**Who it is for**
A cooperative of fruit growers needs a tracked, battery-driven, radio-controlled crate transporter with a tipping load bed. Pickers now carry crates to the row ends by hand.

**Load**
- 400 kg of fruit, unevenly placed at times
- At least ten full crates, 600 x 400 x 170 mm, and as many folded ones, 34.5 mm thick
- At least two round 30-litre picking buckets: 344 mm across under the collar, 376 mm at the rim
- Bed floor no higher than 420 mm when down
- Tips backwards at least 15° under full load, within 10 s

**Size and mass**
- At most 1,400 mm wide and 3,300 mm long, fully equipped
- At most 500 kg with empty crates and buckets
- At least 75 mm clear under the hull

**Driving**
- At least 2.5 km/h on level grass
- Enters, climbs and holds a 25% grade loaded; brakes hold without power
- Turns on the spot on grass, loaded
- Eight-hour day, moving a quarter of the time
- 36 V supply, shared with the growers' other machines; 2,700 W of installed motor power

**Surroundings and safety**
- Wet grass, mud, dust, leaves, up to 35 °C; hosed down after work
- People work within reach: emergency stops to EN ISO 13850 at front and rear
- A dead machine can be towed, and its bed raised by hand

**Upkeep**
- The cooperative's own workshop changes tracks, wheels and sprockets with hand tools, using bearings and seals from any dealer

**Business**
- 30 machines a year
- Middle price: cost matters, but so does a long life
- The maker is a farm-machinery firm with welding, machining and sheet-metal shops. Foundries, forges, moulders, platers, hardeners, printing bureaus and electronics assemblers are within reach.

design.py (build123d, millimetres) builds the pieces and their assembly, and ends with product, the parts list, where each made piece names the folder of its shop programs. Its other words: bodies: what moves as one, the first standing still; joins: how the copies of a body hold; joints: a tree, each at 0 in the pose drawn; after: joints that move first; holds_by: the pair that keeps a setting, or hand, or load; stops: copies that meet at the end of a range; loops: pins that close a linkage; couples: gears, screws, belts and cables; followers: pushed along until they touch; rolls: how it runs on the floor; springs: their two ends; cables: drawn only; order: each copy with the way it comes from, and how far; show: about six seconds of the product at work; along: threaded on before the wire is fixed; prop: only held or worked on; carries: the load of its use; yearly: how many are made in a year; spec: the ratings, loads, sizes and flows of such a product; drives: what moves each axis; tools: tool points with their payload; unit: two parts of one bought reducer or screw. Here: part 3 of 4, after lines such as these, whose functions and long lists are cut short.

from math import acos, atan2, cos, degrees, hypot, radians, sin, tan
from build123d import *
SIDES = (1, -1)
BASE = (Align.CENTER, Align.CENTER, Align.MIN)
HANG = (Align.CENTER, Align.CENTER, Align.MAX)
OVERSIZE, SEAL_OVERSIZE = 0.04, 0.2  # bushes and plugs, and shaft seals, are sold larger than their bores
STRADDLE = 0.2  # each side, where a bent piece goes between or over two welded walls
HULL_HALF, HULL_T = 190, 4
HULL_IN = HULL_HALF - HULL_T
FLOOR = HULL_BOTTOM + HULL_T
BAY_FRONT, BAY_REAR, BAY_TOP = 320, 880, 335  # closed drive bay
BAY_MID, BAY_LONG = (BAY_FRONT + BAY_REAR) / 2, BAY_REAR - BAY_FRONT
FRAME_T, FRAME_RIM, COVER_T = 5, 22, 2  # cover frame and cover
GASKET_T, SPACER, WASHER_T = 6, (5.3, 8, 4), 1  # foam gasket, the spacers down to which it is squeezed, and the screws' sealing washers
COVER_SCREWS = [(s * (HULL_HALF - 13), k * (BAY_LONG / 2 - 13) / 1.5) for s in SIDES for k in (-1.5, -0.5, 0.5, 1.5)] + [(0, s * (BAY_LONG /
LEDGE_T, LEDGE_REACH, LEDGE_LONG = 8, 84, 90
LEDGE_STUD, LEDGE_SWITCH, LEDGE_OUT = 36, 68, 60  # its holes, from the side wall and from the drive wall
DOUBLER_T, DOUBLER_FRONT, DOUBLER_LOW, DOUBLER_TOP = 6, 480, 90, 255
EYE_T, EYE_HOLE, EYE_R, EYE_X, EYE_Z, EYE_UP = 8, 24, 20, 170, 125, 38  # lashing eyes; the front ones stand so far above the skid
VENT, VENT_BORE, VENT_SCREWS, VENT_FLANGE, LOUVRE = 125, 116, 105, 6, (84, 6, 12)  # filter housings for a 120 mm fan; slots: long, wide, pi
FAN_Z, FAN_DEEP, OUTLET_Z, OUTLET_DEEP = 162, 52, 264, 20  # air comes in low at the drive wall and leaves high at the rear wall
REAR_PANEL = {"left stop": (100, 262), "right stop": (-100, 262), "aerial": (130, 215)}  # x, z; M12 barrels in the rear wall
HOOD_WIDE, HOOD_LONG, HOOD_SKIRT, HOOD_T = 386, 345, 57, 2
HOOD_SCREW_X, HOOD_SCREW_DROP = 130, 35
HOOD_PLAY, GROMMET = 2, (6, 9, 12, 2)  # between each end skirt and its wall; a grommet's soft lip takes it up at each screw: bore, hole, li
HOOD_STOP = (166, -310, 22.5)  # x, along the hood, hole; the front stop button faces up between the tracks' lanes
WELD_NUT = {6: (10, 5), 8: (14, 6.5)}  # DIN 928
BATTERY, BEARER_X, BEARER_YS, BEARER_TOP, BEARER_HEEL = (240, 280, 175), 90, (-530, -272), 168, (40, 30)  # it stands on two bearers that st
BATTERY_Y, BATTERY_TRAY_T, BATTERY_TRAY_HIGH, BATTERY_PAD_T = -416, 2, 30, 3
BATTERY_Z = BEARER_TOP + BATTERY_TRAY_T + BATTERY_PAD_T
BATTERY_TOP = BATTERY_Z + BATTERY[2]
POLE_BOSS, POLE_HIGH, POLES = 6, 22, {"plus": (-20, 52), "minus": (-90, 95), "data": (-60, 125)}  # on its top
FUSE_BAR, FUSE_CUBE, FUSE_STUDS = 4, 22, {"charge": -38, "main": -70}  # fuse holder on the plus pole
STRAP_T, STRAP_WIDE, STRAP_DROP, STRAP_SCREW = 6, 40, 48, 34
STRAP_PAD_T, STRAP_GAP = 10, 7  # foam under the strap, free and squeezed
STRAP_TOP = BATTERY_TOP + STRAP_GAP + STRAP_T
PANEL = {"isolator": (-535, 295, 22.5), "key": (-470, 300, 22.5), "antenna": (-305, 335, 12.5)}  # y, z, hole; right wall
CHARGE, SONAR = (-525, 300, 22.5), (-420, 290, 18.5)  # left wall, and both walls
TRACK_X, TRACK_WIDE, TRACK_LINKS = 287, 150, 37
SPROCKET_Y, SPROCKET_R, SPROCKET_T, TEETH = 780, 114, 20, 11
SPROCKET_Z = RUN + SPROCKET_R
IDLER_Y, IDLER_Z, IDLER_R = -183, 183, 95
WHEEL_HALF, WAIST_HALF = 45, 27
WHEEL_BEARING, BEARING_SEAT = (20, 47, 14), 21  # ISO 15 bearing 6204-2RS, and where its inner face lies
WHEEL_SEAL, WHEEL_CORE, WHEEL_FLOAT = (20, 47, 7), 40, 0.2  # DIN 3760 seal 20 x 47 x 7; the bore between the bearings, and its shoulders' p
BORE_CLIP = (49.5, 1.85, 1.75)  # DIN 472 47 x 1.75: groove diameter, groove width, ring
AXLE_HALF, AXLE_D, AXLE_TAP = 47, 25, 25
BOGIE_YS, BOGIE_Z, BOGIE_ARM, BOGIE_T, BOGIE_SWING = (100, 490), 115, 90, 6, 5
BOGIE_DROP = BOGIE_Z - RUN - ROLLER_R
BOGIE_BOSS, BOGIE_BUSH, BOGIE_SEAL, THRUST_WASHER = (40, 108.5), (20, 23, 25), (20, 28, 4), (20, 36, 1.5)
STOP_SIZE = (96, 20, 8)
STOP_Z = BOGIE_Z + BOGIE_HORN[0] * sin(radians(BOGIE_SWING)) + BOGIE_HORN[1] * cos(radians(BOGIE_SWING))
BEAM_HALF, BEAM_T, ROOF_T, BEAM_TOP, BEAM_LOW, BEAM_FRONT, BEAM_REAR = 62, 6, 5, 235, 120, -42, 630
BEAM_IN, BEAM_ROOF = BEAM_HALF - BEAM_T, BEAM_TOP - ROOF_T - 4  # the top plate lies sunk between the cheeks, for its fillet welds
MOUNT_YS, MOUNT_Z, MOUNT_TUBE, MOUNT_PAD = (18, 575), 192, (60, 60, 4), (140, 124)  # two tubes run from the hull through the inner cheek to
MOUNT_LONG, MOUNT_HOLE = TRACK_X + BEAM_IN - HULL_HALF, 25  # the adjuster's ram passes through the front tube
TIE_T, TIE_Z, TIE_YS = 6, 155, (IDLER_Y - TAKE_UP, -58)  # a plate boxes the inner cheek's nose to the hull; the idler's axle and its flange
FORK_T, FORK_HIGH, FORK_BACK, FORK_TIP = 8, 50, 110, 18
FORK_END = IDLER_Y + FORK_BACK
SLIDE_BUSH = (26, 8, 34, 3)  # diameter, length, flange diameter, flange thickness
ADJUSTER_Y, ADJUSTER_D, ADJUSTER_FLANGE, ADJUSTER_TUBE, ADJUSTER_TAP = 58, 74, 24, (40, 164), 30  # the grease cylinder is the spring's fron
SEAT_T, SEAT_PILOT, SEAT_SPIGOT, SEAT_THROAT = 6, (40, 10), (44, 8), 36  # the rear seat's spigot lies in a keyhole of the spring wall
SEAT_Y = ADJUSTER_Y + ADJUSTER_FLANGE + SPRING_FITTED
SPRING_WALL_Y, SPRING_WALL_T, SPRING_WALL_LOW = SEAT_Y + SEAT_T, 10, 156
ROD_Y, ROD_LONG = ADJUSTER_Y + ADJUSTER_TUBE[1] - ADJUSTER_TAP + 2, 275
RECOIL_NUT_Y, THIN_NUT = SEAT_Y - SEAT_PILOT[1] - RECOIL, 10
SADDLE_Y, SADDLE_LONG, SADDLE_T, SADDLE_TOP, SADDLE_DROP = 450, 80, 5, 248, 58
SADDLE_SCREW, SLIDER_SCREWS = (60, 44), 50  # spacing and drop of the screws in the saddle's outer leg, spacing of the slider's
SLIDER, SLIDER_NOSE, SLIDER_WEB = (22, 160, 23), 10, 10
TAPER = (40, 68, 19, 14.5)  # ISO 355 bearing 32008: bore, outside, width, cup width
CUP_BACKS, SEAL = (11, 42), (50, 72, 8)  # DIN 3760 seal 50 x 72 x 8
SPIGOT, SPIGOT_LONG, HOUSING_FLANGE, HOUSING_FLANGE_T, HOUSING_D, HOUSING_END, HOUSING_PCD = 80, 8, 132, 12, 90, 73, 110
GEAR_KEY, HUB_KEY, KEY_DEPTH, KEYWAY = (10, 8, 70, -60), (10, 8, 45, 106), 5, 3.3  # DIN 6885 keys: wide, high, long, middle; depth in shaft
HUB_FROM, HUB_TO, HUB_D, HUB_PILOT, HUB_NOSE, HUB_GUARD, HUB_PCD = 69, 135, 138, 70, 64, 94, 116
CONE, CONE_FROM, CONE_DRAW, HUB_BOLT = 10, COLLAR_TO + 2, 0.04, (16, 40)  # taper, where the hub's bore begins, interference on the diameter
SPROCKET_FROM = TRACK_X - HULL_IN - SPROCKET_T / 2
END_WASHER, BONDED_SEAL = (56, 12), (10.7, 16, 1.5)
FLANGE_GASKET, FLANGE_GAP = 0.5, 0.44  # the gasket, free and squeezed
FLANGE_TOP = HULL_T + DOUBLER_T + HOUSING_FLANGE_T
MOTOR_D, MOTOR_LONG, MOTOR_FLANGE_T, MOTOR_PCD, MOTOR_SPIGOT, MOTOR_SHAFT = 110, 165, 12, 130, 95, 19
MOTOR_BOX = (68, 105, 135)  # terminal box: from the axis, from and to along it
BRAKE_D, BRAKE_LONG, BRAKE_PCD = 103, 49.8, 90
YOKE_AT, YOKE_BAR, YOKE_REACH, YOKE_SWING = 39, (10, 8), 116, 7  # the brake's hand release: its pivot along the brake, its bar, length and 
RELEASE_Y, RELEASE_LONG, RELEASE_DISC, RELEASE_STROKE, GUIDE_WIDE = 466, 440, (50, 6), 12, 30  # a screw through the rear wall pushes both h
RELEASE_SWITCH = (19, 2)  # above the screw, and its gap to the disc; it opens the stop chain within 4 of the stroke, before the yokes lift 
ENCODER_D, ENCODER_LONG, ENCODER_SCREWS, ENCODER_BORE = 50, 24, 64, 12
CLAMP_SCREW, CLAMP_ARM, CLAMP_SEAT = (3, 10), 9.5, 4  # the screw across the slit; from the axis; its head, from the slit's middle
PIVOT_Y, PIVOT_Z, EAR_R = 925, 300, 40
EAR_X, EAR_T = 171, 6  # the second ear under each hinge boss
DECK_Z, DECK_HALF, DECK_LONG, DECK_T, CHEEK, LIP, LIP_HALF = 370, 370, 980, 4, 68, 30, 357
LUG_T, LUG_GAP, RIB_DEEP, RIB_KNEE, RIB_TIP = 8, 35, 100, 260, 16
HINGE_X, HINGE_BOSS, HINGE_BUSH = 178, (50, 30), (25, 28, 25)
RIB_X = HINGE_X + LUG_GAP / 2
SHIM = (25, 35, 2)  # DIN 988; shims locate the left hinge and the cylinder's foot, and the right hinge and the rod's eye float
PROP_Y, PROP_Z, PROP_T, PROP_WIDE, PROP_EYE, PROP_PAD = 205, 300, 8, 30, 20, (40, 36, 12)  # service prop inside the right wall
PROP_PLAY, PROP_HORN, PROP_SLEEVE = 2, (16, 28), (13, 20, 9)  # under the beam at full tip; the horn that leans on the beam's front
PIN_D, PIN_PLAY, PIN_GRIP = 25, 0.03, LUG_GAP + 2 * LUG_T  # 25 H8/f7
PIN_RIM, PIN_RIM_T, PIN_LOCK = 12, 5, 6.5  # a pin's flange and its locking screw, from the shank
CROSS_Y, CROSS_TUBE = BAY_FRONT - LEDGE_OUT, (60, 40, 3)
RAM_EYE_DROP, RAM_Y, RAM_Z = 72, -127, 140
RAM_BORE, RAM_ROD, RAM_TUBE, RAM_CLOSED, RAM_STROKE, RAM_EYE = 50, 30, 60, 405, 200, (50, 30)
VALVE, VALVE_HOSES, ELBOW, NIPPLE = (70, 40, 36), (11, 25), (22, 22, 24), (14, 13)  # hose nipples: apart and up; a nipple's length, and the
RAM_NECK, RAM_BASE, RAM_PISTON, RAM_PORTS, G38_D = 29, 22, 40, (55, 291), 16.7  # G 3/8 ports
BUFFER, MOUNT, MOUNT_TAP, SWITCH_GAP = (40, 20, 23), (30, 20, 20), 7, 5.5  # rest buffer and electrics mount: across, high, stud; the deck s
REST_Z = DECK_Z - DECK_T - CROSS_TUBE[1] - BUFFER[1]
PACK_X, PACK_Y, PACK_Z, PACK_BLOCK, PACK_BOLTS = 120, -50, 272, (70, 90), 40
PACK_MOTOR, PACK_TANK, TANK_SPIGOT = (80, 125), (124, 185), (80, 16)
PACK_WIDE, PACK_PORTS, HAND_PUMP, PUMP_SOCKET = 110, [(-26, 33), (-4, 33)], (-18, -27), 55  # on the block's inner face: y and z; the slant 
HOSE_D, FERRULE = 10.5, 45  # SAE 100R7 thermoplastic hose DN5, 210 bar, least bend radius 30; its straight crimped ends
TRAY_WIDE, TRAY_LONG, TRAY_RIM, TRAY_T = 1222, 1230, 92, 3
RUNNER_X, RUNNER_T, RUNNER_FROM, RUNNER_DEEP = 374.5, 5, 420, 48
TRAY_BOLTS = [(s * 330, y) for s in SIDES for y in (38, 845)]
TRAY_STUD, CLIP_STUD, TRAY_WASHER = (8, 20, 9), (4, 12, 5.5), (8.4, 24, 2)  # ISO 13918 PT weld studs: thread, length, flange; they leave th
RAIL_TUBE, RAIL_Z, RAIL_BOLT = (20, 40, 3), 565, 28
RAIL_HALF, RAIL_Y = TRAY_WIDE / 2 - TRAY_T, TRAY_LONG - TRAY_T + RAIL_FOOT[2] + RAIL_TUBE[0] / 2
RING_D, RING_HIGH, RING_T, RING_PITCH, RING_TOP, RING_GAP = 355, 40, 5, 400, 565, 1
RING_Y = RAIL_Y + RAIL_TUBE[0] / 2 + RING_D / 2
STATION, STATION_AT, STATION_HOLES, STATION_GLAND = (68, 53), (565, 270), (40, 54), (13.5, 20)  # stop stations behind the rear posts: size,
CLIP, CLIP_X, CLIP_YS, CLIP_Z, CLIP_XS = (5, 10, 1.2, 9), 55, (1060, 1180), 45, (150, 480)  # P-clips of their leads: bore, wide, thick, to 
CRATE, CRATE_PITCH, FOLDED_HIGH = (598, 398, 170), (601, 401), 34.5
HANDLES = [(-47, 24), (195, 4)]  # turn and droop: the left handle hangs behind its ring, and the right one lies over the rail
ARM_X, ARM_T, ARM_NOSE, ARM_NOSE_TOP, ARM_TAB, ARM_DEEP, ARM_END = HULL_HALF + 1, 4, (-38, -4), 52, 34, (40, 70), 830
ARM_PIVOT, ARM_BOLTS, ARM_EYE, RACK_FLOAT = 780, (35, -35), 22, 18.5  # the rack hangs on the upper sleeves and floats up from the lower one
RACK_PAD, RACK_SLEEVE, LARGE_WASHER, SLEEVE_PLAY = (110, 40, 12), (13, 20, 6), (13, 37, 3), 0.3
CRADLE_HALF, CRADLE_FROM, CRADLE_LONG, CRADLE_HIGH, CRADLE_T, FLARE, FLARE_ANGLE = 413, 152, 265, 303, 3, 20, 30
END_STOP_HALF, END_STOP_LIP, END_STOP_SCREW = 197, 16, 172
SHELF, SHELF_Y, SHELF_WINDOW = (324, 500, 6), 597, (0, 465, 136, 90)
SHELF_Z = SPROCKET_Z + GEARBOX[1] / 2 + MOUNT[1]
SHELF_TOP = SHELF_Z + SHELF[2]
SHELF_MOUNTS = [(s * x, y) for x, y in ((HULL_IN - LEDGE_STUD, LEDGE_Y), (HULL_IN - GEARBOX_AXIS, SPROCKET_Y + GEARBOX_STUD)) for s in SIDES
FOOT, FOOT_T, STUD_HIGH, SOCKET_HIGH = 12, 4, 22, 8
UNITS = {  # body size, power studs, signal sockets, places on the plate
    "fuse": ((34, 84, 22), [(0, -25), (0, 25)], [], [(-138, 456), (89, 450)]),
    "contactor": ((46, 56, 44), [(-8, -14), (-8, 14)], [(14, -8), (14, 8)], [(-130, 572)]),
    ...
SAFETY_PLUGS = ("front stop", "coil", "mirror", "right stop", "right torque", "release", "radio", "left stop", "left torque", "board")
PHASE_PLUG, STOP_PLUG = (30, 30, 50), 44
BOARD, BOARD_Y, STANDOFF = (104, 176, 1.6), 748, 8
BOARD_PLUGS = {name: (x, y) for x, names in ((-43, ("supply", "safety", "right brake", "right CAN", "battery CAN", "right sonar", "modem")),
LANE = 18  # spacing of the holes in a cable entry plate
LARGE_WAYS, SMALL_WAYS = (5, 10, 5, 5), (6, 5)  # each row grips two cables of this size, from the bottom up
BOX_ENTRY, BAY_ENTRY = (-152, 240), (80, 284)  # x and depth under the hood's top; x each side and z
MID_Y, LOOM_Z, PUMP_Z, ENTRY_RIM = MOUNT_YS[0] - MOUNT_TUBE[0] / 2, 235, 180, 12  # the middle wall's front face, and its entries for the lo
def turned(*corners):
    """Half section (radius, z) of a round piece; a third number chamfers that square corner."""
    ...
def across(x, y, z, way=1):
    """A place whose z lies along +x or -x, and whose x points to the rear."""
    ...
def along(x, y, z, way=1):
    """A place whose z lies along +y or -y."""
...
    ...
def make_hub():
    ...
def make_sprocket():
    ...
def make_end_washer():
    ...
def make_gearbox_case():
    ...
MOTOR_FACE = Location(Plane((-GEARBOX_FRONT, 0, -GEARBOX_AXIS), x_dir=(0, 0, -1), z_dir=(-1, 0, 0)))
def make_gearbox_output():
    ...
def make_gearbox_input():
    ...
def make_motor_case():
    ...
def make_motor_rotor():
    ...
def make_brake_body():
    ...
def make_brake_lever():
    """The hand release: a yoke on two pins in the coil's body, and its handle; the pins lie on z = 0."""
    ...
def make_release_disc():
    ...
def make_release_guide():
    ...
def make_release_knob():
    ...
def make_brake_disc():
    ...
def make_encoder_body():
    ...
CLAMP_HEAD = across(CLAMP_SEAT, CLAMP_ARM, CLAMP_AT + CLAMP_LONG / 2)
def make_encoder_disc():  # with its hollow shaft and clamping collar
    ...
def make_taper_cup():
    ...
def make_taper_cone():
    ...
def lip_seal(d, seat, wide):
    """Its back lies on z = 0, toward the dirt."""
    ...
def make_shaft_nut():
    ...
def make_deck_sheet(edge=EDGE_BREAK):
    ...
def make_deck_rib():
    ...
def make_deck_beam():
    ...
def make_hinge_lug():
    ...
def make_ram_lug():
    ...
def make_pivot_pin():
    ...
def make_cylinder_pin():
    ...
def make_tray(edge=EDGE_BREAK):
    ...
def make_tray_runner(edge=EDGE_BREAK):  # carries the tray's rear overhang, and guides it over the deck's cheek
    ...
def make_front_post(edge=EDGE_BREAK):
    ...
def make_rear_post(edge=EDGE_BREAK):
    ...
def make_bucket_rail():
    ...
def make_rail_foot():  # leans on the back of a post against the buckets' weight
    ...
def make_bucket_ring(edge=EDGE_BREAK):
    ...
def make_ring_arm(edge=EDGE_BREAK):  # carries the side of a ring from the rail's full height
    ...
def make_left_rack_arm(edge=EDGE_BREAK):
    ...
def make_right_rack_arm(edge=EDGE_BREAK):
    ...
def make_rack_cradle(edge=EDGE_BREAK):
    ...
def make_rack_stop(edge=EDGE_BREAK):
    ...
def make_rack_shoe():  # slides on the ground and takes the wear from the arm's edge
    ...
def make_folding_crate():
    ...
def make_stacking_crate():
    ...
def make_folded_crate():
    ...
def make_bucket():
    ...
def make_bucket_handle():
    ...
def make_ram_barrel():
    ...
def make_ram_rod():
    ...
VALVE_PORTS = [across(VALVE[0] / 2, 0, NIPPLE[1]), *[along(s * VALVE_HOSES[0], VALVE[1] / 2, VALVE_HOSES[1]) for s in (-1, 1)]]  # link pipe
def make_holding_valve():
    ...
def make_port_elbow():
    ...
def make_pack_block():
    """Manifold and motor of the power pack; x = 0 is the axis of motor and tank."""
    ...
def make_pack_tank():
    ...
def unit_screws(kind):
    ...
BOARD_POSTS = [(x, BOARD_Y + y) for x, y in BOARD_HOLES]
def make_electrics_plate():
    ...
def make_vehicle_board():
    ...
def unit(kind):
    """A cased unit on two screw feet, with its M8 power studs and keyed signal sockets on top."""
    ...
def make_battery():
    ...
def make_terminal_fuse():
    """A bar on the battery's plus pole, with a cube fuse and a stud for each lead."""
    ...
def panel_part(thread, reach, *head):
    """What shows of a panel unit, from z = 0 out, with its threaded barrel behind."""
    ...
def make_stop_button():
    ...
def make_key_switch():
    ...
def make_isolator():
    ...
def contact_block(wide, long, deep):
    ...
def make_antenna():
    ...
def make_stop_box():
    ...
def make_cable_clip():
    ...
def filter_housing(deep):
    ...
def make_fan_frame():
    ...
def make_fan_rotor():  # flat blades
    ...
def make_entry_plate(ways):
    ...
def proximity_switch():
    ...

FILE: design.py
def rubber_mount(size, tapped):
    with BuildPart() as mount:
        Cylinder(size[0] / 2, size[1], align=BASE)
        Cylinder(4, size[2], align=HANG)
        if tapped:
            with Locations((0, 0, size[1])):
                Cylinder(4, MOUNT_TAP, align=HANG, mode=Mode.SUBTRACT)
    return mount.part


def make_rail_plug():
    wide, high, wall = RAIL_TUBE
    with BuildPart() as plug:
        for less, amount in ((0, 4), (wall - OVERSIZE / 2, -12)):
            with BuildSketch():
                RectangleRounded(wide - 2 * less, high - 2 * less, 2 * wall - less)
            extrude(amount=amount)
    return plug.part


# ---------------------------------------------------------------- standard parts

HEX = {4: (7, 2.8, 3.2), 5: (8, 3.5, 4.7), 6: (10, 4, 5.2), 8: (13, 5.3, 6.8), 10: (16, 6.4, 8.4), 12: (18, 7.5, 10.8), 16: (24, 10, 14.8), 20: (30, 12.5, 18)}  # across flats, bolt head, nut
CAP = {3: (5.5, 2.5), 4: (7, 3), 5: (8.5, 4), 6: (10, 5), 8: (13, 6), 10: (16, 8)}  # head, key
STUD_FLANGE, STUD_MELT = 1, 0.03  # a weld stud's flange, and how far it melts into the sheet
BUTTON = {5: (9.5, 2.75, 3), 6: (10.5, 3.3, 4)}  # head, its height, key


def hexagon(flats):
    with BuildSketch() as face:
        RegularPolygon(flats / 2, 6, major_radius=False)
    return face.sketch


def hex_bolt(d, long):
    with BuildPart() as bolt:
        extrude(hexagon(HEX[d][0]), HEX[d][1])
        Cylinder(d / 2, long, align=HANG)
    return bolt.part


def cap_screw(d, long):
    head, key = CAP[d]
    with BuildPart() as screw:
        revolve(turned((0, -long), (d / 2, -long, 0.4), (d / 2, 0), (head / 2, 0), (head / 2, d, d / 10), (0, d)), Axis.Z)
        extrude(Plane.XY.offset(d) * hexagon(key), -d * 0.55, mode=Mode.SUBTRACT)
    return screw.part


def button_screw(d, long):
    head, high, key = BUTTON[d]
    with BuildPart() as screw:
        revolve(turned((0, -long), (d / 2, -long, 0.4), (d / 2, 0), (head / 2, 0), (head / 2, high * 0.2), (head * 0.42, high * 0.65), (key * 0.62, high), (0, high)), Axis.Z)
        extrude(Plane.XY.offset(high) * hexagon(key), -high * 0.6, mode=Mode.SUBTRACT)
    return screw.part


def nut(d, flats=None, high=None, collar=0):
    flats, high = flats or HEX[d][0], high or HEX[d][2]
    with BuildPart() as body:
        extrude(hexagon(flats), high)
        if collar:
            Cylinder(flats / 2 - 0.4, high + collar, align=BASE)
        Hole(d / 2)
    return body.part


def weld_nut(d):
    wide, high = WELD_NUT[d]
    with BuildPart() as square:
        Box(wide, wide, high, align=BASE)
        Hole(d / 2)
    return square.part


def weld_stud(d, long, flange):
    with BuildPart() as stud:
        revolve(turned((0, -STUD_MELT), (flange / 2, -STUD_MELT), (flange / 2, STUD_FLANGE), (d / 2, STUD_FLANGE), (d / 2, long, 0.5), (0, long)), Axis.Z)
    return stud.part


def make_standoff():
    with BuildPart() as standoff:
        extrude(hexagon(5.5), STANDOFF)
        Cylinder(3 / 2, 6, align=HANG)
        with Locations((0, 0, STANDOFF)):
            Cylinder(3 / 2, 6, align=HANG, mode=Mode.SUBTRACT)
    return standoff.part


def circlip(bore, outer, thick, gap):
    with BuildPart() as clip:
        add(ring(bore, outer, thick))
        with Locations((0, -outer / 2)):
            Box(gap, outer, thick, align=BASE, mode=Mode.SUBTRACT)
    return clip.part


def threaded_rod(d, long):
    with BuildPart() as rod:
        Cylinder(d / 2, long, align=HANG)
    return rod.part

# ---------------------------------------------------------------- where the pieces stand; left side first

FLIP = Rot(180, 0, 0)
UNIT_XS = [s * TRACK_X for s in SIDES]
BOGIES = [(x, y, BOGIE_Z) for x in UNIT_XS for y in BOGIE_YS]
ROLLERS = [(x, y + e * BOGIE_ARM, z - BOGIE_DROP) for x, y, z in BOGIES for e in (-1, 1)]
IDLERS = [(x, IDLER_Y, IDLER_Z) for x in UNIT_XS]
DRIVES = [across(s * HULL_IN, SPROCKET_Y, SPROCKET_Z, s) for s in SIDES]
MOTORS = [p * MOTOR_FACE for p in DRIVES]
BRAKES = [p * Pos(0, 0, MOTOR_LONG) for p in MOTORS]
ENCODERS = [p * Pos(0, 0, BRAKE_LONG) for p in BRAKES]
TAPERS = [p * q for p in DRIVES for q in (Pos(0, 0, CUP_BACKS[0]) * FLIP, Pos(0, 0, CUP_BACKS[1]))]
BOGIE_PINS = [across(x + s * BEAM_HALF, y, z, s) for (x, y, z), s in zip(BOGIES, (1, 1, -1, -1))]
PIVOT_PINS = [*[DECK * across(s * (HINGE_X - PIN_GRIP / 2), PIVOT_Y, PIVOT_Z - DECK_Z, -s) for s in SIDES], across(PIN_GRIP / 2, RAM_Y, RAM_Z), DECK * across(-PIN_GRIP / 2, CROSS_Y, -RAM_EYE_DROP, -1)]
LEDGES = [Pos(s * HULL_IN, y, z - LEDGE_T / 2) * Rot(turn, 90 - 90 * s, 0) for y, z, turn in ((BAY_FRONT, REST_Z, 0), (BAY_FRONT + HULL_T, SHELF_Z - MOUNT[1], 180)) for s in SIDES]
SWITCH_SEAT = Pos(HULL_IN - LEDGE_SWITCH, CROSS_Y, REST_Z)
DECK_SWITCH = SWITCH_SEAT * Pos(0, 0, BUFFER[1] - SWITCH_GAP)
HOOD_SCREWS = [HOOD * along(s * HOOD_SCREW_X, y, -HOOD_SCREW_DROP, way) for y, way in ((0, 1), (-HOOD_LONG, -1)) for s in SIDES]
TERMINAL_FUSE = Pos(0, BATTERY_Y, BATTERY_TOP + POLE_BOSS) * Pos(*POLES["plus"])
RACK_BOLTS = [RACK * across(s * HULL_HALF, ARM_PIVOT, z, s) for s in SIDES for z in ARM_BOLTS]
PROP_BOLT = across(PROP_PAD[2] - HULL_IN, PROP_Y, PROP_Z)
YOKES = [p * Pos(0, 0, YOKE_AT) for p in BRAKES]
FAN, OUTLET = along(0, BAY_FRONT, FAN_Z, -1), along(0, BAY_REAR, OUTLET_Z)
TRAY_STUDS = [DECK * Pos(x, y) * FLIP for x, y in TRAY_BOLTS]
STATIONS = [DECK * along(s * STATION_AT[0], TRAY_LONG - TRAY_T, STATION_AT[1]) * Rot(0, 0, 180) for s in SIDES]
STATION_STUDS = [p * Pos(s * STATION_HOLES[0] / 2, s * STATION_HOLES[1] / 2) for p in STATIONS for s in SIDES]
CLIPS = [DECK * Pos(s * CLIP_X, y) * FLIP * Rot(0, 0, 90 + 90 * s) for s in SIDES for y in CLIP_YS] + [DECK * along(s * x, TRAY_LONG, CLIP_Z) * Rot(0, 0, -90) for s in SIDES for x in CLIP_XS]
CLIP_STUDS = [p * Pos(CLIP[3], 0) for p in CLIPS]
FRONT_STOP = HOOD * Pos(*HOOD_STOP[:2])
STOP_CONTACTS = FRONT_STOP * Pos(0, 0, -HOOD_T) * FLIP
PACK = Pos(PACK_X, PACK_Y, PACK_Z)
FITTINGS = [RAM * Pos(x, 0, RAM_TUBE / 2 + 10) for x in RAM_PORTS]
CRATES = [DECK * Pos(s * CRATE_PITCH[0] / 2, TRAY_LONG / 2 + k * CRATE_PITCH[1], TRAY_T) for s in SIDES for k in (-1, 0, 1)]
RINGS = [k * RING_PITCH for k in (1, 0, -1)]
BUCKETS = [DECK * Pos(s * RING_PITCH, RING_Y, RING_TOP) * Rot(0, 0, turn) for s, (turn, _) in zip(SIDES, HANDLES)]
TAIL_Y = SPRING_WALL_Y + SEAT_SPIGOT[1]
GUIDE_Y = RELEASE_Y + RELEASE_DISC[1] + HEX[8][2]
RELEASE_SENSOR = along(0, RELEASE_Y + RELEASE_DISC[1] + RELEASE_SWITCH[1], SPROCKET_Z + RELEASE_SWITCH[0], -1)
RELEASE_SENSOR_NUTS = [along(0, y, SPROCKET_Z + RELEASE_SWITCH[0], way) for y, way in ((GUIDE_Y + HULL_T, 1), (GUIDE_Y, -1))]
COVER_Z = BAY_TOP + FRAME_T + SPACER[2]
BOARD_Z = SHELF_TOP + STANDOFF


def both_ends(centres, out):
    """Places on each side of these centres, facing away from them."""
    return [across(x + e * out, y, z, e) for x, y, z in centres for e in SIDES]


def round_about(places, pcd, count, start, z):
    return [p * Pos(x, y, z) for p in places for x, y in ring_of(pcd, count, start)]


def on_rods(y, way=1):
    return [along(x, y, IDLER_Z, way) for x in UNIT_XS]


def on_cover(z):
    return [Pos(x, BAY_MID + y, z) for x, y in COVER_SCREWS]


def on_release(y, way=1):
    return along(0, y, SPROCKET_Z, way)


def at_rear(name, inner=False):
    x, z = REAR_PANEL[name]
    return along(x, BAY_REAR - HULL_T, z, -1) if inner else along(x, BAY_REAR, z)


def lifted(places, by):
    return [p * Pos(0, 0, by) for p in places]


def on_shelf(kind):
    return [Pos(x, y, SHELF_TOP) for x, y in UNITS[kind][3]]


def outside(name):
    return across(-HULL_HALF, *PANEL[name][:2], -1)


def inside(name):
    return across(-HULL_IN, *PANEL[name][:2])


def each(part, places):
    return [place * part for place in places]


if __name__ == "__main__":
    assembly = Compound(children=[
        Pos(0, 0, 0) * make_hull_tub(),  # Hull tub-1
        HOOD * make_front_wall(),  # Front wall-1
        HOOD * along(0, BOX_WALL + HULL_T, 0, -1) * make_battery_wall(),  # Battery wall-1
        along(0, BAY_FRONT + HULL_T, FLOOR, -1) * make_drive_wall(),  # Drive wall-1
        along(0, BAY_REAR, FLOOR, -1) * make_rear_wall(),  # Rear wall-1
        Pos(0, BAY_MID, BAY_TOP) * make_cover_frame(),  # Cover frame-1
        along(0, MID_Y + HULL_T, 0, -1) * make_middle_wall(),  # Middle wall-1
        *each(make_doubler(), [across(s * (HULL_HALF + DOUBLER_T / 2), 0, 0) for s in SIDES]),  # Doubler
        *each(make_hinge_ear(), [across(s * EAR_X, PIVOT_Y, PIVOT_Z) for s in SIDES]),  # Hinge ear
        *each(weld_nut(6), [p * Pos(0, 0, BOX_WALL) * FLIP for p in HOOD_SCREWS]),  # Hood nut
        *each(make_ledge(), LEDGES),  # Ledge
        *each(make_lashing_eye(), [across(s * EYE_X, BAY_REAR, EYE_Z) for s in SIDES] + [HOOD * Pos(s * EYE_X, FRONT_WALL, KNEE_Z + EYE_UP) * Rot(0, 0, 180) * across(0, 0, 0) for s in SIDES]),  # Lashing eye
        *each(make_floor_lug(), [across(s * (LUG_GAP + LUG_T) / 2, RAM_Y, RAM_Z) for s in SIDES]),  # Floor lug
        *each(make_hinge_boss(), [across(s * HINGE_X, PIVOT_Y, PIVOT_Z) for s in SIDES]),  # Hinge boss
        *each(wrapped_bush(*HINGE_BUSH), [across(s * HINGE_X - HINGE_BUSH[2] / 2, PIVOT_Y, PIVOT_Z) for s in SIDES]),  # Hinge bush
        *each(make_rack_pad(), [RACK * across(s * HULL_IN, ARM_PIVOT, 0, -s) * Rot(0, 0, 90) for s in SIDES]),  # Rack pad
        across(-HULL_IN, PROP_Y, PROP_Z) * make_prop_pad(),  # Prop pad-1
        PROP_BOLT * ring(*PROP_SLEEVE),  # Prop sleeve-1
        PROP_BOLT * Pos(0, 0, PROP_SLEEVE[2] / 2) * make_deck_prop(),  # Deck prop-1
        PROP_BOLT * Pos(0, 0, PROP_SLEEVE[2]) * ring(*LARGE_WASHER),  # Prop washer-1
        PROP_BOLT * Pos(0, 0, PROP_SLEEVE[2] + LARGE_WASHER[2]) * hex_bolt(12, 25),  # Prop bolt-1
        *each(make_battery_bearer(), [across(s * BEARER_X, 0, 0) for s in SIDES]),  # Battery bearer
        Pos(0, BATTERY_Y, BEARER_TOP) * make_battery_tray(),  # Battery tray-1
        Pos(0, BATTERY_Y, BEARER_TOP + BATTERY_TRAY_T) * make_battery_pad(),  # Battery pad-1
        Pos(0, BATTERY_Y, BATTERY_Z) * make_battery(),  # Battery-1
        TERMINAL_FUSE * make_terminal_fuse(),  # Terminal fuse-1
        TERMINAL_FUSE * Pos(0, 0, FUSE_BAR) * nut(8),  # Pole nut-1
        Pos(0, BATTERY_Y, BATTERY_TOP + STRAP_GAP / 2) * make_strap_pad(),  # Strap pad-1
        Pos(0, BATTERY_Y, STRAP_TOP) * make_battery_strap(),  # Battery strap-1
        *each(button_screw(6, 12), both_ends([(0, BATTERY_Y, STRAP_TOP - STRAP_SCREW)], HULL_HALF)),  # Strap screw
        HOOD * Pos(0, -HOOD_LONG / 2, 0) * make_hood(),  # Hood-1
        *each(make_hood_grommet(), HOOD_SCREWS),  # Hood grommet
        *each(button_screw(6, 16), lifted(HOOD_SCREWS, GROMMET[3])),  # Hood screw
        Pos(0, BAY_MID, COVER_Z - (SPACER[2] + GASKET_T) / 2) * make_cover_gasket(),  # Cover gasket-1
        *each(ring(*SPACER), on_cover(COVER_Z - SPACER[2])),  # Cover spacer
        Pos(0, BAY_MID, COVER_Z) * make_cover(),  # Cover-1
        *each(ring(5.3, 10, WASHER_T), on_cover(COVER_Z + COVER_T)),  # Sealing washer
        *each(hex_bolt(5, 12), on_cover(COVER_Z + COVER_T + WASHER_T)),  # Cover screw
        FAN * make_fan_frame(),  # Fan frame-1
        FAN * make_fan_rotor(),  # Fan rotor-1
        OUTLET * filter_housing(OUTLET_DEEP),  # Outlet filter-1
        *each(cap_screw(4, 12), [p * Pos(x, y, VENT_FLANGE) for p in (FAN, OUTLET) for x, y in grid_of(VENT_SCREWS, VENT_SCREWS)]),  # Filter screw

        *each(make_track(), [across(x, 0, 0) for x in UNIT_XS]),  # Track
        *each(make_frame_cheek(), [across(s * (TRACK_X + BEAM_HALF - BEAM_T / 2), 0, 0) for s in SIDES]),  # Frame cheek
        *each(make_inner_cheek(), [across(s * (TRACK_X - BEAM_HALF + BEAM_T / 2), 0, 0) for s in SIDES]),  # Inner cheek
        *each(make_nose_tie(), [Pos(0, 0, TIE_Z) * Rot(0, 90 - 90 * s, 0) for s in SIDES]),  # Nose tie
        *each(make_frame_top(), [Pos(x, BEAM_FRONT, BEAM_ROOF) for x in UNIT_XS]),  # Frame top
        *each(make_spring_wall(), on_rods(SPRING_WALL_Y + SPRING_WALL_T, -1)),  # Spring wall
        *each(make_bogie_stop(), [p * FLIP for p in both_ends([(x, y, STOP_Z + STOP_SIZE[1] / 2) for x, y, _ in BOGIES], BEAM_IN)]),  # Bogie stop
        *each(make_mount_stub(), [Pos(s * (HULL_HALF + MOUNT_LONG / 2), y, MOUNT_Z) * Rot(0, 0, 90 - 90 * s) for s in SIDES for y in MOUNT_YS]),  # Mount stub
        *each(make_mount_pad(), [across(s * (HULL_HALF + DOUBLER_T / 2), 0, 0) for s in SIDES]),  # Mount pad
        *each(make_bogie_boss(), [across(*p) for p in BOGIES]),  # Bogie boss
        *each(make_bogie_plate(), [across(x + e * (AXLE_HALF + BOGIE_T / 2), y, z) for x, y, z in BOGIES for e in SIDES]),  # Bogie plate
        *each(wrapped_bush(*BOGIE_BUSH), both_ends(BOGIES, BOGIE_BOSS[1] / 2 - BOGIE_SEAL[2] - BOGIE_BUSH[2] - 1)),  # Bogie bush
        *each(lip_seal(*BOGIE_SEAL), [p * FLIP for p in both_ends(BOGIES, BOGIE_BOSS[1] / 2)]),  # Bogie seal
        *each(ring(THRUST_WASHER[0] + 0.2, *THRUST_WASHER[1:]), both_ends(BOGIES, BOGIE_BOSS[1] / 2)),  # Thrust washer
        *each(make_bogie_pin(), BOGIE_PINS),  # Bogie pin
        *each(cap_screw(5, 10), [p * pin_lock(BOGIE_BUSH[0]) * Pos(0, 0, PIN_RIM_T) for p in BOGIE_PINS]),  # Bogie pin screw
        *each(make_roller(), [across(*p) for p in ROLLERS]),  # Roller
        *each(make_idler(), [across(*p) for p in IDLERS]),  # Idler
        *each(make_wheel_axle(), [across(*p) for p in ROLLERS + IDLERS]),  # Wheel axle
        *each(ring(WHEEL_BEARING[0], 28.6, WHEEL_BEARING[2]), both_ends(ROLLERS + IDLERS, BEARING_SEAT)),  # Wheel bearing inner ring
        *each(ring(28.8, *WHEEL_BEARING[1:]), both_ends(ROLLERS + IDLERS, BEARING_SEAT)),  # Wheel bearing outer ring
        *each(circlip(40.7, BORE_CLIP[0], BORE_CLIP[2], 12), both_ends(ROLLERS + IDLERS, BEARING_SEAT + WHEEL_BEARING[2])),  # Wheel circlip
        *each(lip_seal(*WHEEL_SEAL), [p * FLIP for p in both_ends(ROLLERS + IDLERS, WHEEL_HALF)]),  # Wheel seal
        *each(hex_bolt(10, 20), both_ends(ROLLERS, AXLE_HALF + BOGIE_T)),  # Roller bolt
        *each(make_fork(), [Pos(*p) for p in IDLERS]),  # Fork
        *each(make_slide_bush(), both_ends(IDLERS, AXLE_HALF + FORK_T)),  # Slide bush
        *each(hex_bolt(10, 35), both_ends(IDLERS, AXLE_HALF + FORK_T + SLIDE_BUSH[1] + SLIDE_BUSH[3])),  # Idler bolt
        *each(make_adjuster_ram(), on_rods(FORK_END)),  # Adjuster ram
        *each(hex_bolt(12, 25), on_rods(FORK_END - FORK_T, -1)),  # Ram bolt
        *each(make_adjuster_barrel(), [p * Rot(0, 0, 90 - 90 * s) for p, s in zip(on_rods(ADJUSTER_Y), SIDES)]),  # Adjuster barrel
        *each(threaded_rod(20, ROD_LONG), on_rods(ROD_Y, -1)),  # Tension rod
        *each(nut(20), on_rods(TAIL_Y)),  # Tension nut
        *each(nut(20, high=THIN_NUT), on_rods(TAIL_Y + HEX[20][2])),  # Jam nut
        *each(nut(20, high=THIN_NUT), lifted(on_rods(RECOIL_NUT_Y, -1), THIN_NUT) + on_rods(RECOIL_NUT_Y, -1)),  # Recoil nut
        *each(make_spring_seat(), on_rods(SPRING_WALL_Y, -1)),  # Spring seat
        *each(make_recoil_spring(), on_rods(SEAT_Y, -1)),  # Recoil spring
        *each(make_saddle(), [Pos(s * TRACK_X, SADDLE_Y, SADDLE_TOP) * Rot(0, 0, 90 - 90 * s) for s in SIDES]),  # Saddle
        *each(button_screw(5, 12), [across(s * (TRACK_X + BEAM_HALF + STRADDLE + SADDLE_T), SADDLE_Y + e * SADDLE_SCREW[0] / 2, SADDLE_TOP - SADDLE_SCREW[1], s) for s in SIDES for e in SIDES]),  # Saddle screw
        *each(make_slider(), [Pos(x, SADDLE_Y, SADDLE_TOP) for x in UNIT_XS]),  # Slider
        *each(cap_screw(5, 16), [Pos(x, SADDLE_Y + s * SLIDER_SCREWS / 2, SADDLE_TOP + SLIDER_WEB) for x in UNIT_XS for s in SIDES]),  # Slider screw

        *each(make_gearbox_case(), DRIVES),  # Gearbox case
        *each(make_gearbox_output(), DRIVES),  # Gearbox output
        *each(make_gearbox_input(), MOTORS),  # Gearbox input
        *each(make_motor_case(), MOTORS),  # Motor stator
        *each(make_motor_rotor(), MOTORS),  # Motor rotor
        *each(cap_screw(8, 25), round_about(MOTORS, MOTOR_PCD, 4, 45, MOTOR_FLANGE_T)),  # Motor screw
        *each(make_brake_body(), BRAKES),  # Brake body
        *each(make_brake_disc(), BRAKES),  # Brake disc
        *each(make_brake_lever(), YOKES),  # Brake lever
        *each(cap_screw(5, 60), round_about(BRAKES, BRAKE_PCD, 3, 60, BRAKE_LONG)),  # Brake screw
        *each(make_encoder_body(), ENCODERS),  # Encoder body
        *each(make_encoder_disc(), ENCODERS),  # Encoder disc
        *each(cap_screw(4, 10), round_about(ENCODERS, ENCODER_SCREWS, 2, 90, 3)),  # Encoder screw
        *each(cap_screw(*CLAMP_SCREW), [p * CLAMP_HEAD for p in ENCODERS]),  # Collar screw
        on_release(GUIDE_Y + HULL_T, -1) * make_release_guide(),  # Release guide-1
        on_release(BAY_REAR - HULL_T, -1) * weld_nut(8),  # Release nut-1
        on_release(RELEASE_Y, -1) * threaded_rod(8, RELEASE_LONG),  # Release screw-1
        on_release(RELEASE_Y) * make_release_disc(),  # Release disc-1
        on_release(GUIDE_Y, -1) * nut(8),  # Disc nut-1
        on_release(BAY_REAR + RELEASE_STROKE) * make_release_knob(),  # Release knob-1
        *each(make_axle_housing(), DRIVES),  # Axle housing
        *each(make_flange_gasket(), [p * Pos(0, 0, HULL_T + DOUBLER_T + (FLANGE_GAP - FLANGE_GASKET) / 2) for p in DRIVES]),  # Flange gasket
        *each(ring(*BONDED_SEAL), round_about(DRIVES, HOUSING_PCD, 4, 45, FLANGE_TOP)),  # Bonded seal
        *each(cap_screw(10, 40), round_about(DRIVES, HOUSING_PCD, 4, 45, FLANGE_TOP + BONDED_SEAL[2])),  # Housing screw
        *each(make_taper_cup(), TAPERS),  # Taper bearing outer ring
        *each(make_taper_cone(), TAPERS),  # Taper bearing inner ring
        *each(make_drive_shaft(), DRIVES),  # Drive shaft
        *each(make_shaft_nut(), [p * Pos(0, 0, CUP_BACKS[0] - TAPER[2] - 9) for p in DRIVES]),  # Shaft nut
        *each(lip_seal(*SEAL), [p * Pos(0, 0, HOUSING_END) * FLIP for p in DRIVES]),  # Shaft seal
        *each(parallel_key(GEAR_KEY), [p * key_place(*KEY_SEATS[0]) for p in DRIVES]),  # Gearbox key
        *each(parallel_key(HUB_KEY), [p * key_place(*KEY_SEATS[1]) for p in DRIVES]),  # Hub key
        *each(make_hub(), DRIVES),  # Hub
        *each(make_end_washer(), [p * Pos(0, 0, HUB_TO) for p in DRIVES]),  # End washer
        *each(hex_bolt(*HUB_BOLT), [p * Pos(0, 0, HUB_TO + END_WASHER[1]) for p in DRIVES]),  # Hub bolt
        *each(make_sprocket(), [p * Pos(0, 0, SPROCKET_FROM) for p in DRIVES]),  # Sprocket
        *each(hex_bolt(10, 40), round_about(DRIVES, HUB_PCD, 6, 0, SPROCKET_FROM + SPROCKET_T)),  # Sprocket bolt

        PACK * make_pack_block(),  # Power pack-1
        PACK * along(0, PACK_BLOCK[0] / 2, 0) * make_pack_tank(),  # Oil tank-1
        *each(hex_bolt(10, 20), [across(HULL_HALF, PACK_Y + s * PACK_BOLTS / 2, PACK_Z) for s in SIDES]),  # Pack bolt
        RAM * make_ram_barrel(),  # Cylinder barrel-1
        RAM * Pos(RAM_OUT, 0, 0) * make_ram_rod(),  # Cylinder rod-1
        FITTINGS[0] * make_holding_valve(),  # Holding valve-1
        FITTINGS[1] * make_port_elbow(),  # Port elbow-1
        *each(make_pivot_pin(), PIVOT_PINS[:2]),  # Pivot pin
        *each(make_cylinder_pin(), PIVOT_PINS[2:]),  # Cylinder pin
        *each(cap_screw(5, 12), [p * pin_lock(PIN_D) * Pos(0, 0, PIN_RIM_T) for p in PIVOT_PINS]),  # Pivot pin screw
        *each(ring(SHIM[0] + 0.2, *SHIM[1:]), both_ends([(0, RAM_Y, RAM_Z)], LUG_GAP / 2 - SHIM[2]) + both_ends([(HINGE_X, PIVOT_Y, PIVOT_Z)], HINGE_BOSS[1] / 2)),  # Shim
        *each(rubber_mount(BUFFER, False), [Pos(s * (HULL_IN - LEDGE_STUD), CROSS_Y, REST_Z) for s in SIDES]),  # Rest buffer

        DECK * make_deck_sheet(),  # Deck sheet-1
        *each(make_deck_rib(), [DECK * across(s * (RIB_X + LUG_T / 2), 0, 0) for s in SIDES]),  # Deck rib
        DECK * Pos(0, CROSS_Y, -DECK_T - CROSS_TUBE[1] / 2) * make_deck_beam(),  # Deck beam-1
        *each(make_hinge_lug(), [DECK * across(s * (HINGE_X - (LUG_GAP + LUG_T) / 2), PIVOT_Y, PIVOT_Z - DECK_Z) for s in SIDES]),  # Hinge lug
        *each(make_ram_lug(), [DECK * across(s * (LUG_GAP + LUG_T) / 2, CROSS_Y, -RAM_EYE_DROP) for s in SIDES]),  # Cylinder lug
        DECK * Pos(0, TRAY_LONG / 2, 0) * make_tray(),  # Tray-1
        *each(make_tray_runner(), [DECK * across(s * RUNNER_X, 0, 0) for s in SIDES]),  # Tray runner
        *each(make_front_post(), [DECK * Pos(s * RAIL_HALF, TRAY_T, 0) * Rot(0, 0, 45 + 45 * s) for s in SIDES]),  # Front post
        *each(make_rear_post(), [DECK * Pos(s * RAIL_HALF, TRAY_LONG - TRAY_T, 0) * Rot(0, 0, 225 - 45 * s) for s in SIDES]),  # Rear post
        *each(weld_stud(*TRAY_STUD), TRAY_STUDS),  # Tray stud
        *each(ring(*TRAY_WASHER), lifted(TRAY_STUDS, DECK_T)),  # Tray washer

        *each(nut(8, collar=2.4), lifted(TRAY_STUDS, DECK_T + TRAY_WASHER[2])),  # Tray nut
        *each(weld_stud(*CLIP_STUD), CLIP_STUDS + STATION_STUDS),  # Clip stud
        *each(make_cable_clip(), lifted(CLIPS, STUD_FLANGE)),  # Cable clip
        *each(make_stop_box(), STATIONS),  # Rear stop box
        *each(make_stop_button(), lifted(STATIONS, STATION[1])),  # Rear stop button
        *each(nut(4, collar=1.8), lifted(CLIP_STUDS, STUD_FLANGE + 2 * CLIP[2]) + lifted(STATION_STUDS, FOOT_T)),  # Clip nut
        DECK * Pos(0, RAIL_Y, RAIL_Z) * make_bucket_rail(),  # Bucket rail-1
        *each(make_bucket_ring(), [DECK * Pos(x, RING_Y, RING_TOP) * Rot(0, 0, 90) for x in RINGS]),  # Bucket ring
        *each(make_ring_arm(), [DECK * across(x + s * (RING_D + RING_T) / 2, RING_Y - RING_D / 2, RAIL_Z) for x in RINGS for s in SIDES]),  # Ring arm
        *each(make_rail_plug(), [DECK * p for p in both_ends([(0, RAIL_Y, RAIL_Z)], RAIL_HALF)]),  # Rail plug
        *each(hex_bolt(8, 16), [DECK * along(s * (RAIL_HALF - RAIL_BOLT), TRAY_LONG - 2 * TRAY_T, RAIL_Z, -1) for s in SIDES]),  # Rail bolt
        *each(make_rail_foot(), [DECK * along(s * (RAIL_HALF - RAIL_BOLT), RAIL_Y - RAIL_TUBE[0] / 2, RAIL_Z, -1) for s in SIDES]),  # Rail foot
        *each(make_stacking_crate(), CRATES),  # Stacking crate
        *each(make_folding_crate(), [p * Pos(0, 0, CRATE[2]) for p in CRATES]),  # Folding crate
        *each(make_bucket(), BUCKETS),  # Bucket
        *each(make_bucket_handle(), [p * Pos(0, 0, 44) * Rot(-droop, 0, 0) for p, (_, droop) in zip(BUCKETS, HANDLES)]),  # Bucket handle

        RACK * Pos(ARM_X, 0, 0) * make_left_rack_arm(),  # Left rack arm-1
        RACK * Pos(-ARM_X, 0, 0) * make_right_rack_arm(),  # Right rack arm-1
        RACK * Pos(0, CRADLE_FROM + CRADLE_LONG / 2, 0) * make_rack_cradle(),  # Rack cradle-1
        RACK * Pos(0, 0, ARM_NOSE_TOP) * make_rack_stop(),  # Rack stop-1
        *each(make_rack_shoe(), [RACK * Pos(s * (ARM_X + ARM_T / 2), ARM_NOSE[0], -ARM_DEEP[0]) * Rot(degrees(atan2(ARM_DEEP[0] - ARM_DEEP[1], CRATE[0] - ARM_NOSE[0])), 0, 0) for s in SIDES]),  # Rack shoe
        *each(cap_screw(6, 16), [RACK * Pos(s * END_STOP_SCREW, sum(ARM_NOSE) / 2, ARM_NOSE_TOP + CRADLE_T) for s in SIDES]),  # Stop bolt
        *each(nut(6, collar=1.8), [RACK * Pos(s * END_STOP_SCREW, sum(ARM_NOSE) / 2, ARM_NOSE_TOP - ARM_T) * FLIP for s in SIDES]),  # Stop nut
        *each(ring(*RACK_SLEEVE), RACK_BOLTS),  # Rack sleeve
        *each(ring(*LARGE_WASHER), lifted(RACK_BOLTS, RACK_SLEEVE[2])),  # Rack washer
        *each(hex_bolt(12, 25), lifted(RACK_BOLTS, RACK_SLEEVE[2] + LARGE_WASHER[2])),  # Rack bolt
        *each(make_folded_crate(), [RACK * Pos(s * CRATE_PITCH[1] / 2, CRATE[0] / 2, k * FOLDED_HIGH) for s in SIDES for k in range(6)]),  # Folded crate

        *each(rubber_mount(MOUNT, True), [Pos(x, y, SHELF_Z - MOUNT[1]) for x, y in SHELF_MOUNTS]),  # Plate mount
        Pos(0, SHELF_Y, SHELF_Z) * make_electrics_plate(),  # Electrics plate-1
        *each(cap_screw(8, 12), [Pos(x, y, SHELF_TOP) for x, y in SHELF_MOUNTS]),  # Plate screw
        *each(unit("fuse"), on_shelf("fuse")),  # Branch fuse
        *each(unit("contactor"), on_shelf("contactor")),  # Contactor
        *each(unit("pump contactor"), on_shelf("pump contactor")),  # Pump contactor
        *each(unit("precharge"), on_shelf("precharge")),  # Precharge relay
        *each(unit("bus"), on_shelf("bus")),  # Minus bar
        *each(unit("converter"), on_shelf("converter")),  # Converter
        *each(unit("safety"), on_shelf("safety")),  # Safety relay
        *each(unit("receiver"), on_shelf("receiver")),  # Radio receiver
        *each(unit("modem"), on_shelf("modem")),  # Modem
        *each(unit("controller"), on_shelf("controller")),  # Motor controller
        *each(cap_screw(4, 10), [Pos(x, y, SHELF_TOP + FOOT_T) for kind in UNITS for x, y in unit_screws(kind)]),  # Unit screw
        *each(make_standoff(), [Pos(x, y, SHELF_TOP) for x, y in BOARD_POSTS]),  # Standoff
        Pos(0, BOARD_Y, BOARD_Z) * make_vehicle_board(),  # Vehicle board-1
        *each(cap_screw(3, 6), [Pos(x, y, BOARD_Z + BOARD[2]) for x, y in BOARD_POSTS]),  # Board screw
        FRONT_STOP * make_stop_button(),  # Stop button-1
        STOP_CONTACTS * contact_block(30, 40, 43),  # Stop contacts-1
        outside("key") * make_key_switch(),  # Key switch-1
        inside("key") * contact_block(30, 30, 41),  # Key contacts-1
        outside("isolator") * make_isolator(),  # Isolator knob-1
        inside("isolator") * contact_block(50, 50, 44),  # Isolator-1
        across(HULL_HALF, *CHARGE[:2]) * panel_part(22, 14, (16, 0), (16, 5), (14, 5), (14, 18, 1)),  # Charging socket-1
        across(HULL_IN, *CHARGE[:2], -1) * contact_block(28, 28, 40),  # Socket shell-1
        outside("antenna") * make_antenna(),  # Antenna-1
        at_rear("aerial") * make_antenna(),  # Modem antenna-1
        *each(panel_part(12, 16, (9, 0), (9, 4), (7.5, 4), (7.5, STOP_PLUG, 2)), [at_rear("left stop"), at_rear("right stop")]),  # Stop socket
        *each(panel_part(18, 35, (12, 0), (12, 8, 1)), both_ends([(0, *SONAR[:2])], HULL_HALF)),  # Sonar
        *each(nut(18, 24, 4), [p * FLIP for p in both_ends([(0, *SONAR[:2])], HULL_IN)]),  # Sonar nut
        DECK_SWITCH * proximity_switch(),  # Deck switch-1
        RELEASE_SENSOR * proximity_switch(),  # Release switch-1
        *each(nut(12, 17, 4), [inside("antenna"), SWITCH_SEAT, SWITCH_SEAT * Pos(0, 0, -LEDGE_T) * FLIP, *[at_rear(name, True) for name in REAR_PANEL], *RELEASE_SENSOR_NUTS]),  # Sensor nut
        *each(make_entry_plate(LARGE_WAYS), [HOOD * along(BOX_ENTRY[0], BOX_REAR, -BOX_ENTRY[1]) * Rot(0, 0, 180), along(-BAY_ENTRY[0], BAY_FRONT, BAY_ENTRY[1], -1), along(BOX_ENTRY[0], MID_Y, LOOM_Z, -1)]),  # Large cable entry
        *each(make_entry_plate(SMALL_WAYS), [along(BAY_ENTRY[0], y, z, -1) for y, z in ((BAY_FRONT, BAY_ENTRY[1]), (MID_Y, PUMP_Z))]),  # Small cable entry
    ])


# ---------------------------------------------------------------- cables

RED, BLACK, ORANGE, GREY = "red plastic", "black rubber", "orange plastic", "grey plastic"
TIERS = [COVER_Z - 7 - 5 * k for k in range(8)]  # the levels at which signal leads cross the drive bay


def xyz(p):
    return [round(v, 2) for v in Vector(p)]


def rounded(d, corners, body="hull", place=Location()):
    """The marks of a cable through these corners, each rounded to a little over three diameters."""
    points = [spot(place, *Vector(p)) for p in corners]
    ways = [(b - a).normalized() for a, b in zip(points, points[1:])]
    marks = [(points[0], ways[0])]
    for p, a, b in zip(points[1:], ways, ways[1:]):
        back = 3.3 * d * tan(radians(a.get_angle(b)) / 2)
        if back > 0.5:
            marks += [(p - a * back, a), (p + b * back, b)]
    return [[body, xyz(p), [round(v, 4) for v in w]] for p, w in marks + [(points[-1], ways[-1])]]


def lead(d, finish, *corners):
    return {"d": d, "finish": finish, "through": rounded(d, corners)}


def stud(kind, k, copy=0, up=10):
    (_, _, high), studs, _, _ = UNITS[kind]
    return spot(on_shelf(kind)[copy], *studs[k], high + up)


def socket(kind, k, copy=0):
    (_, _, high), _, sockets, _ = UNITS[kind]
    return spot(on_shelf(kind)[copy], *sockets[k], high + SOCKET_HIGH)


def relay(name):
    return socket("safety", SAFETY_PLUGS.index(name))


def plug(name):
    return Vector(*BOARD_PLUGS[name]) + (0, BOARD_Y, BOARD_Z + BOARD[2])


def pole(name, up=14):
    return Vector(POLES[name]) + (0, BATTERY_Y, BATTERY_TOP + up)


def fused(name):
    return spot(TERMINAL_FUSE, FUSE_STUDS[name], 0, FUSE_BAR + FUSE_CUBE + 4)


def behind(name, deep, y=0, z=0):
    return spot(inside(name), y, z, deep)


def down_to(end, tier):
    return [(end.X, end.Y, TIERS[tier]), end]


def hop(start, end, tier):
    return lead(4, GREY, *down_to(start, tier)[::-1], *down_to(end, tier))


def bay_lane(side, column, row, *ys):
    return [(side * BAY_ENTRY[0] + column * LANE / 2, y, BAY_ENTRY[1] + row * LANE / 2) for y in ys]


def trunk(column, row, before, after):
    """From the battery box along the right side of the middle bay into the drive bay."""
    x, up = BOX_ENTRY[0] + column * LANE / 2, row * LANE / 2
    middle = [(x, MID_Y + s * 30, LOOM_Z + up) for s in (-1, 1)]
    return [spot(HOOD, x, y, up - BOX_ENTRY[1]) for y in (-before, 90)] + middle + bay_lane(-1, column, row, 200, BAY_FRONT + after)


def pump_lane(column, row, before):
    """Through the middle wall and on under the tank."""
    return [(BAY_ENTRY[0] + column * LANE / 2, y, PUMP_Z + row * LANE / 2) for y in (MID_Y - before, 190)]


def risen(corners, end, tier, aside=0):
    last = Vector(corners[-1])
    return [*corners, (last.X + aside, last.Y, TIERS[tier]), *down_to(end, tier)]


def drive_leads(k):
    s, side, controller = SIDES[k], ("left", "right")[k], on_shelf("controller")[k]
    box, phases = spot(MOTORS[k], MOTOR_BOX[0], 0, MOTOR_BOX[2]), spot(controller, 0, -PHASE_PLUG[1] / 2, UNITS["controller"][0][2] + PHASE_PLUG[2] - 10)
    hall, coil, counts = box + (0, 30, 28), spot(BRAKES[k], 0, 0, 24) + (0, 0, BRAKE_D / 2), spot(ENCODERS[k], ENCODER_D / 2, 0, 14)
    return [
        lead(13, ORANGE, box, box + (0, -60, 0), (box.X, box.Y - 60, phases.Z), phases + (0, -65, 0), phases),
        lead(4, GREY, *risen([hall, hall + (0, 0, 30), (s * 28, 498, hall.Z + 30)], socket("controller", 1 - s, k), (4, 5)[k])),
        lead(4, BLACK, *risen([coil, coil + (0, 0, 18), (s * 26, 445, coil.Z + 18)], plug(side + " brake"), (1, 2)[k])),
        lead(4, GREY, *risen([counts, (s * 10, counts.Y, counts.Z)], socket("controller", 1, k), 0)),
        hop(socket("controller", 1 + s, k), plug(side + " CAN"), 3),
        hop(relay(side + " torque"), socket("controller", 3, k), (6, 3)[k]),
    ]


def stop_lead(k):
    """From its plug in a slack S under the deck's tail, and through four clips to the station."""
    s, off, (up, out) = SIDES[k], STUD_FLANGE + CLIP[2] + CLIP[0] / 2, STATION_GLAND
    start, x, back = spot(at_rear(("left stop", "right stop")[k]), z=STOP_PLUG), s * CLIP_X, TRAY_LONG + off
    gland = Vector(s * STATION_AT[0], TRAY_LONG - TRAY_T + up, STATION_AT[1] - STATION[0] / 2 - out)
    on_deck = [(x, CLIP_YS[0] - 45, -55), (x, CLIP_YS[0] - 40, -off), (x, CLIP_YS[1] + 15, -off), (x, back + 8, -14), (x, back + 8, CLIP_Z), (s * (CLIP_XS[0] - 30), back, CLIP_Z),
               (s * (CLIP_XS[1] + 30), back, CLIP_Z), (gland.X, gland.Y, CLIP_Z), gland]
    return {"d": 5, "finish": GREY, "through": rounded(5, [start, start + (0, 20, 0)]) + rounded(5, on_deck, "deck", DECK)}


def from_rear(name, tier):
    """The first corners of a lead from the rear wall, up behind the electrics plate."""
    start, bend = (spot(at_rear(name, True), z=z) for z in (12, 26))
    return [start, *down_to(bend, tier)[::-1]]


def nipple(fitting, port, way=1, past=0):
    """The end of a fitting's nipple, or a point so far past it, leaving it (way 1) or arriving (-1)."""
    place = fitting * port
    return ["cylinder", xyz(spot(place, z=NIPPLE[0] + past)), xyz(spot(place, z=way) - place.position)]


def hose(k):
    """Straight through both ferrules, with a U of radius 44 or more between them; the free upper leg gives to the cylinder's swing."""
    start, neck = (nipple(FITTINGS[0], VALVE_PORTS[k + 1], past=past) for past in (0, FERRULE))
    end = spot(PACK, HULL_IN - PACK_X - PACK_WIDE - NIPPLE[0], *PACK_PORTS[k])
    turn = Vector(neck[1][0], end.Y, end.Z)
    rise = turn - Vector(neck[1])
    bow = ["hull", xyz(turn - rise / 2 - (rise.length / 2, 0, 0)), xyz(rise.normalized())]
    return {"d": HOSE_D, "finish": BLACK, "through": [start, neck, bow, *[["hull", xyz(p), [1, 0, 0]] for p in (turn, end - (FERRULE, 0, 0), end)]]}


def charge_lead(side, top):
    """The first corners of a lead from the charging socket, up beside the battery."""
    x, y, z = HULL_IN - 40, CHARGE[0] + 6 * side, CHARGE[1]
    return [(x, y, z), (x - 17, y, z), (x - 17, y, top)]


def pump_stud(s):
    return spot(PACK, s * 18, 25 - PACK_BLOCK[0] / 2 - PACK_MOTOR[1], -PACK_MOTOR[0] / 2 - 12)


# Rails
# 36 V, 145 A at most: battery plus - 150 A fuse on the pole - isolator - main contactor - both motor controllers and the pump's plain contactor,
#   which a 30 A fuse and the pump (20 A) follow; back by the minus bar. Each controller is set to draw 60 A at most from the battery, and gives its motor
#   35 A rated and 70 A peak; the converter takes 5 A. Battery leads 25 mm2, controller and contactor leads 16 mm2, phases 3 x 10 mm2, pump 6 mm2.
#   The charging socket's 4 mm2 leads have their own 30 A fuse on the pole.
# Precharge, 3.6 A at most: converter's fuse - precharge relay and its 10 ohm PTC - the main contactor's output. The keyed 24 V closes that relay, and only the
#   controllers' 10 mF hang on it, so they are within 1 V of the battery after 0.5 s, before the start key works. With the key off no path is closed.
# 24 V, 6 A: converter, fed from the main contactor's input by a 30 A fuse and 4 mm2, and switched by the key - precharge relay, vehicle board (sensors, radio,
#   modem, the controllers' logic, fan 0.3 A) and safety relay.
# 24 V safe: through the safety relay. Its two channels run from the release switch's two outputs through each of the three stop buttons and the radio's stop
#   contacts, in series. The release switch is on only while the towing screw is wound fully out, so the machine can't be driven with its brakes held open.
#   Only the remote's start key resets the relay, and only through the main contactor's mirror contact, so a welded contactor bars the next start.
#   Its four contacts feed the main contactor's coil, each controller's safe torque off input and, through the board's low-side outputs, both brakes (1 A each),
#   the pump contactor and the two valve coils. A stop cuts tracks and pump in two ways each, and the board's 22 V clamp lets the brakes close at once.
# The board is coated, its plugs are sealed, and each CAN plug has a TVS array.
#   Supply, safety relay, valves, pump and the pair of brakes each have a kind of plug that fits no other socket.
# Each motor's Hall sensors and encoder go to its controller; controllers, battery, radio and modem share the board's CAN; sonars and deck switch go to its inputs.
#   The radio and the modem each have an antenna outside the hull.
# The deck moves only while its key is held. Off its buffers the tracks only creep, at 0.5 km/h, and the board's tilt sensor bars tipping above 10 degrees nose-up.
# Oil: the pack's 4/3 valve feeds the double counterbalance valve by two hoses. One half holds the cylinder's base; the other holds the rod's side, by the link
#   pipe, against a load behind the hinge. Each hose pilots the opposite half open. Lowering is relieved at 30 bar. Without power, the valve's override and
#   the hand pump raise the deck onto its prop, and the knob on the rear wall opens both brakes for towing.
# Air: the fan drives 60 m3/h through both mats, along the motors and over the electrics plate; the 570 W lost at rated load warm it by 22 K.
CABLES = [
    lead(10, RED, fused("main"), (-161, fused("main").Y, fused("main").Z), behind("isolator", 25, 0, 78), behind("isolator", 25, 0, 25)),
    lead(10, RED, behind("isolator", 25, 0, -25), behind("isolator", 25, 0, -108), *trunk(-1, -1, 150, 50), (-106, 430, 290), (-108, 505, 292), stud("contactor", 0)),
    lead(10, BLACK, pole("minus"), pole("minus") + (-53, 0, 0), *trunk(1, -1, 86, 60), stud("bus", 0)),
    lead(4, RED, stud("contactor", 0, up=4), stud("contactor", 0, up=4) + (0, -35, 0), stud("fuse", 1)),
    lead(8, RED, stud("contactor", 1, up=7), stud("controller", 0, 1)),
    lead(8, RED, stud("contactor", 1, up=16), (-100, 640, 300), (stud("controller", 0).X, 640, 300), stud("controller", 0)),
    lead(8, BLACK, stud("bus", 2), stud("controller", 1, 1)),
    lead(8, BLACK, stud("bus", 1), (-58, 600, 282), (-58, 652, 290), (stud("controller", 1).X, 640, 290), stud("controller", 1)),
    lead(8, RED, stud("contactor", 1, up=20), (-75, 522, 298), (stud("pump contactor", 1).X, 522, 298), stud("pump contactor", 1)),
    lead(6, RED, stud("pump contactor", 0, up=14), stud("pump contactor", 0, up=14) + (-24, 18, 0), stud("fuse", 1, 1, 16)),
    lead(6, RED, pump_stud(1), (138, -135, 171), *pump_lane(1, -1, 75), *bay_lane(1, 1, -1, 280, BAY_FRONT + 40), stud("fuse", 0, 1)),
    lead(6, BLACK, pump_stud(-1), *pump_lane(-1, -1, 120), *bay_lane(1, -1, -1, 280, BAY_FRONT + 80), (-68, 418, 275), stud("bus", 0, up=18)),
    lead(5, RED, *charge_lead(1, 372), (fused("charge").X, -470, 378), fused("charge") + (0, -45, 0), fused("charge")),
    lead(5, BLACK, *charge_lead(-1, 366), (-106, -500, 370), (-114, -400, 374), (-114, -352, 369), pole("minus", 20)),
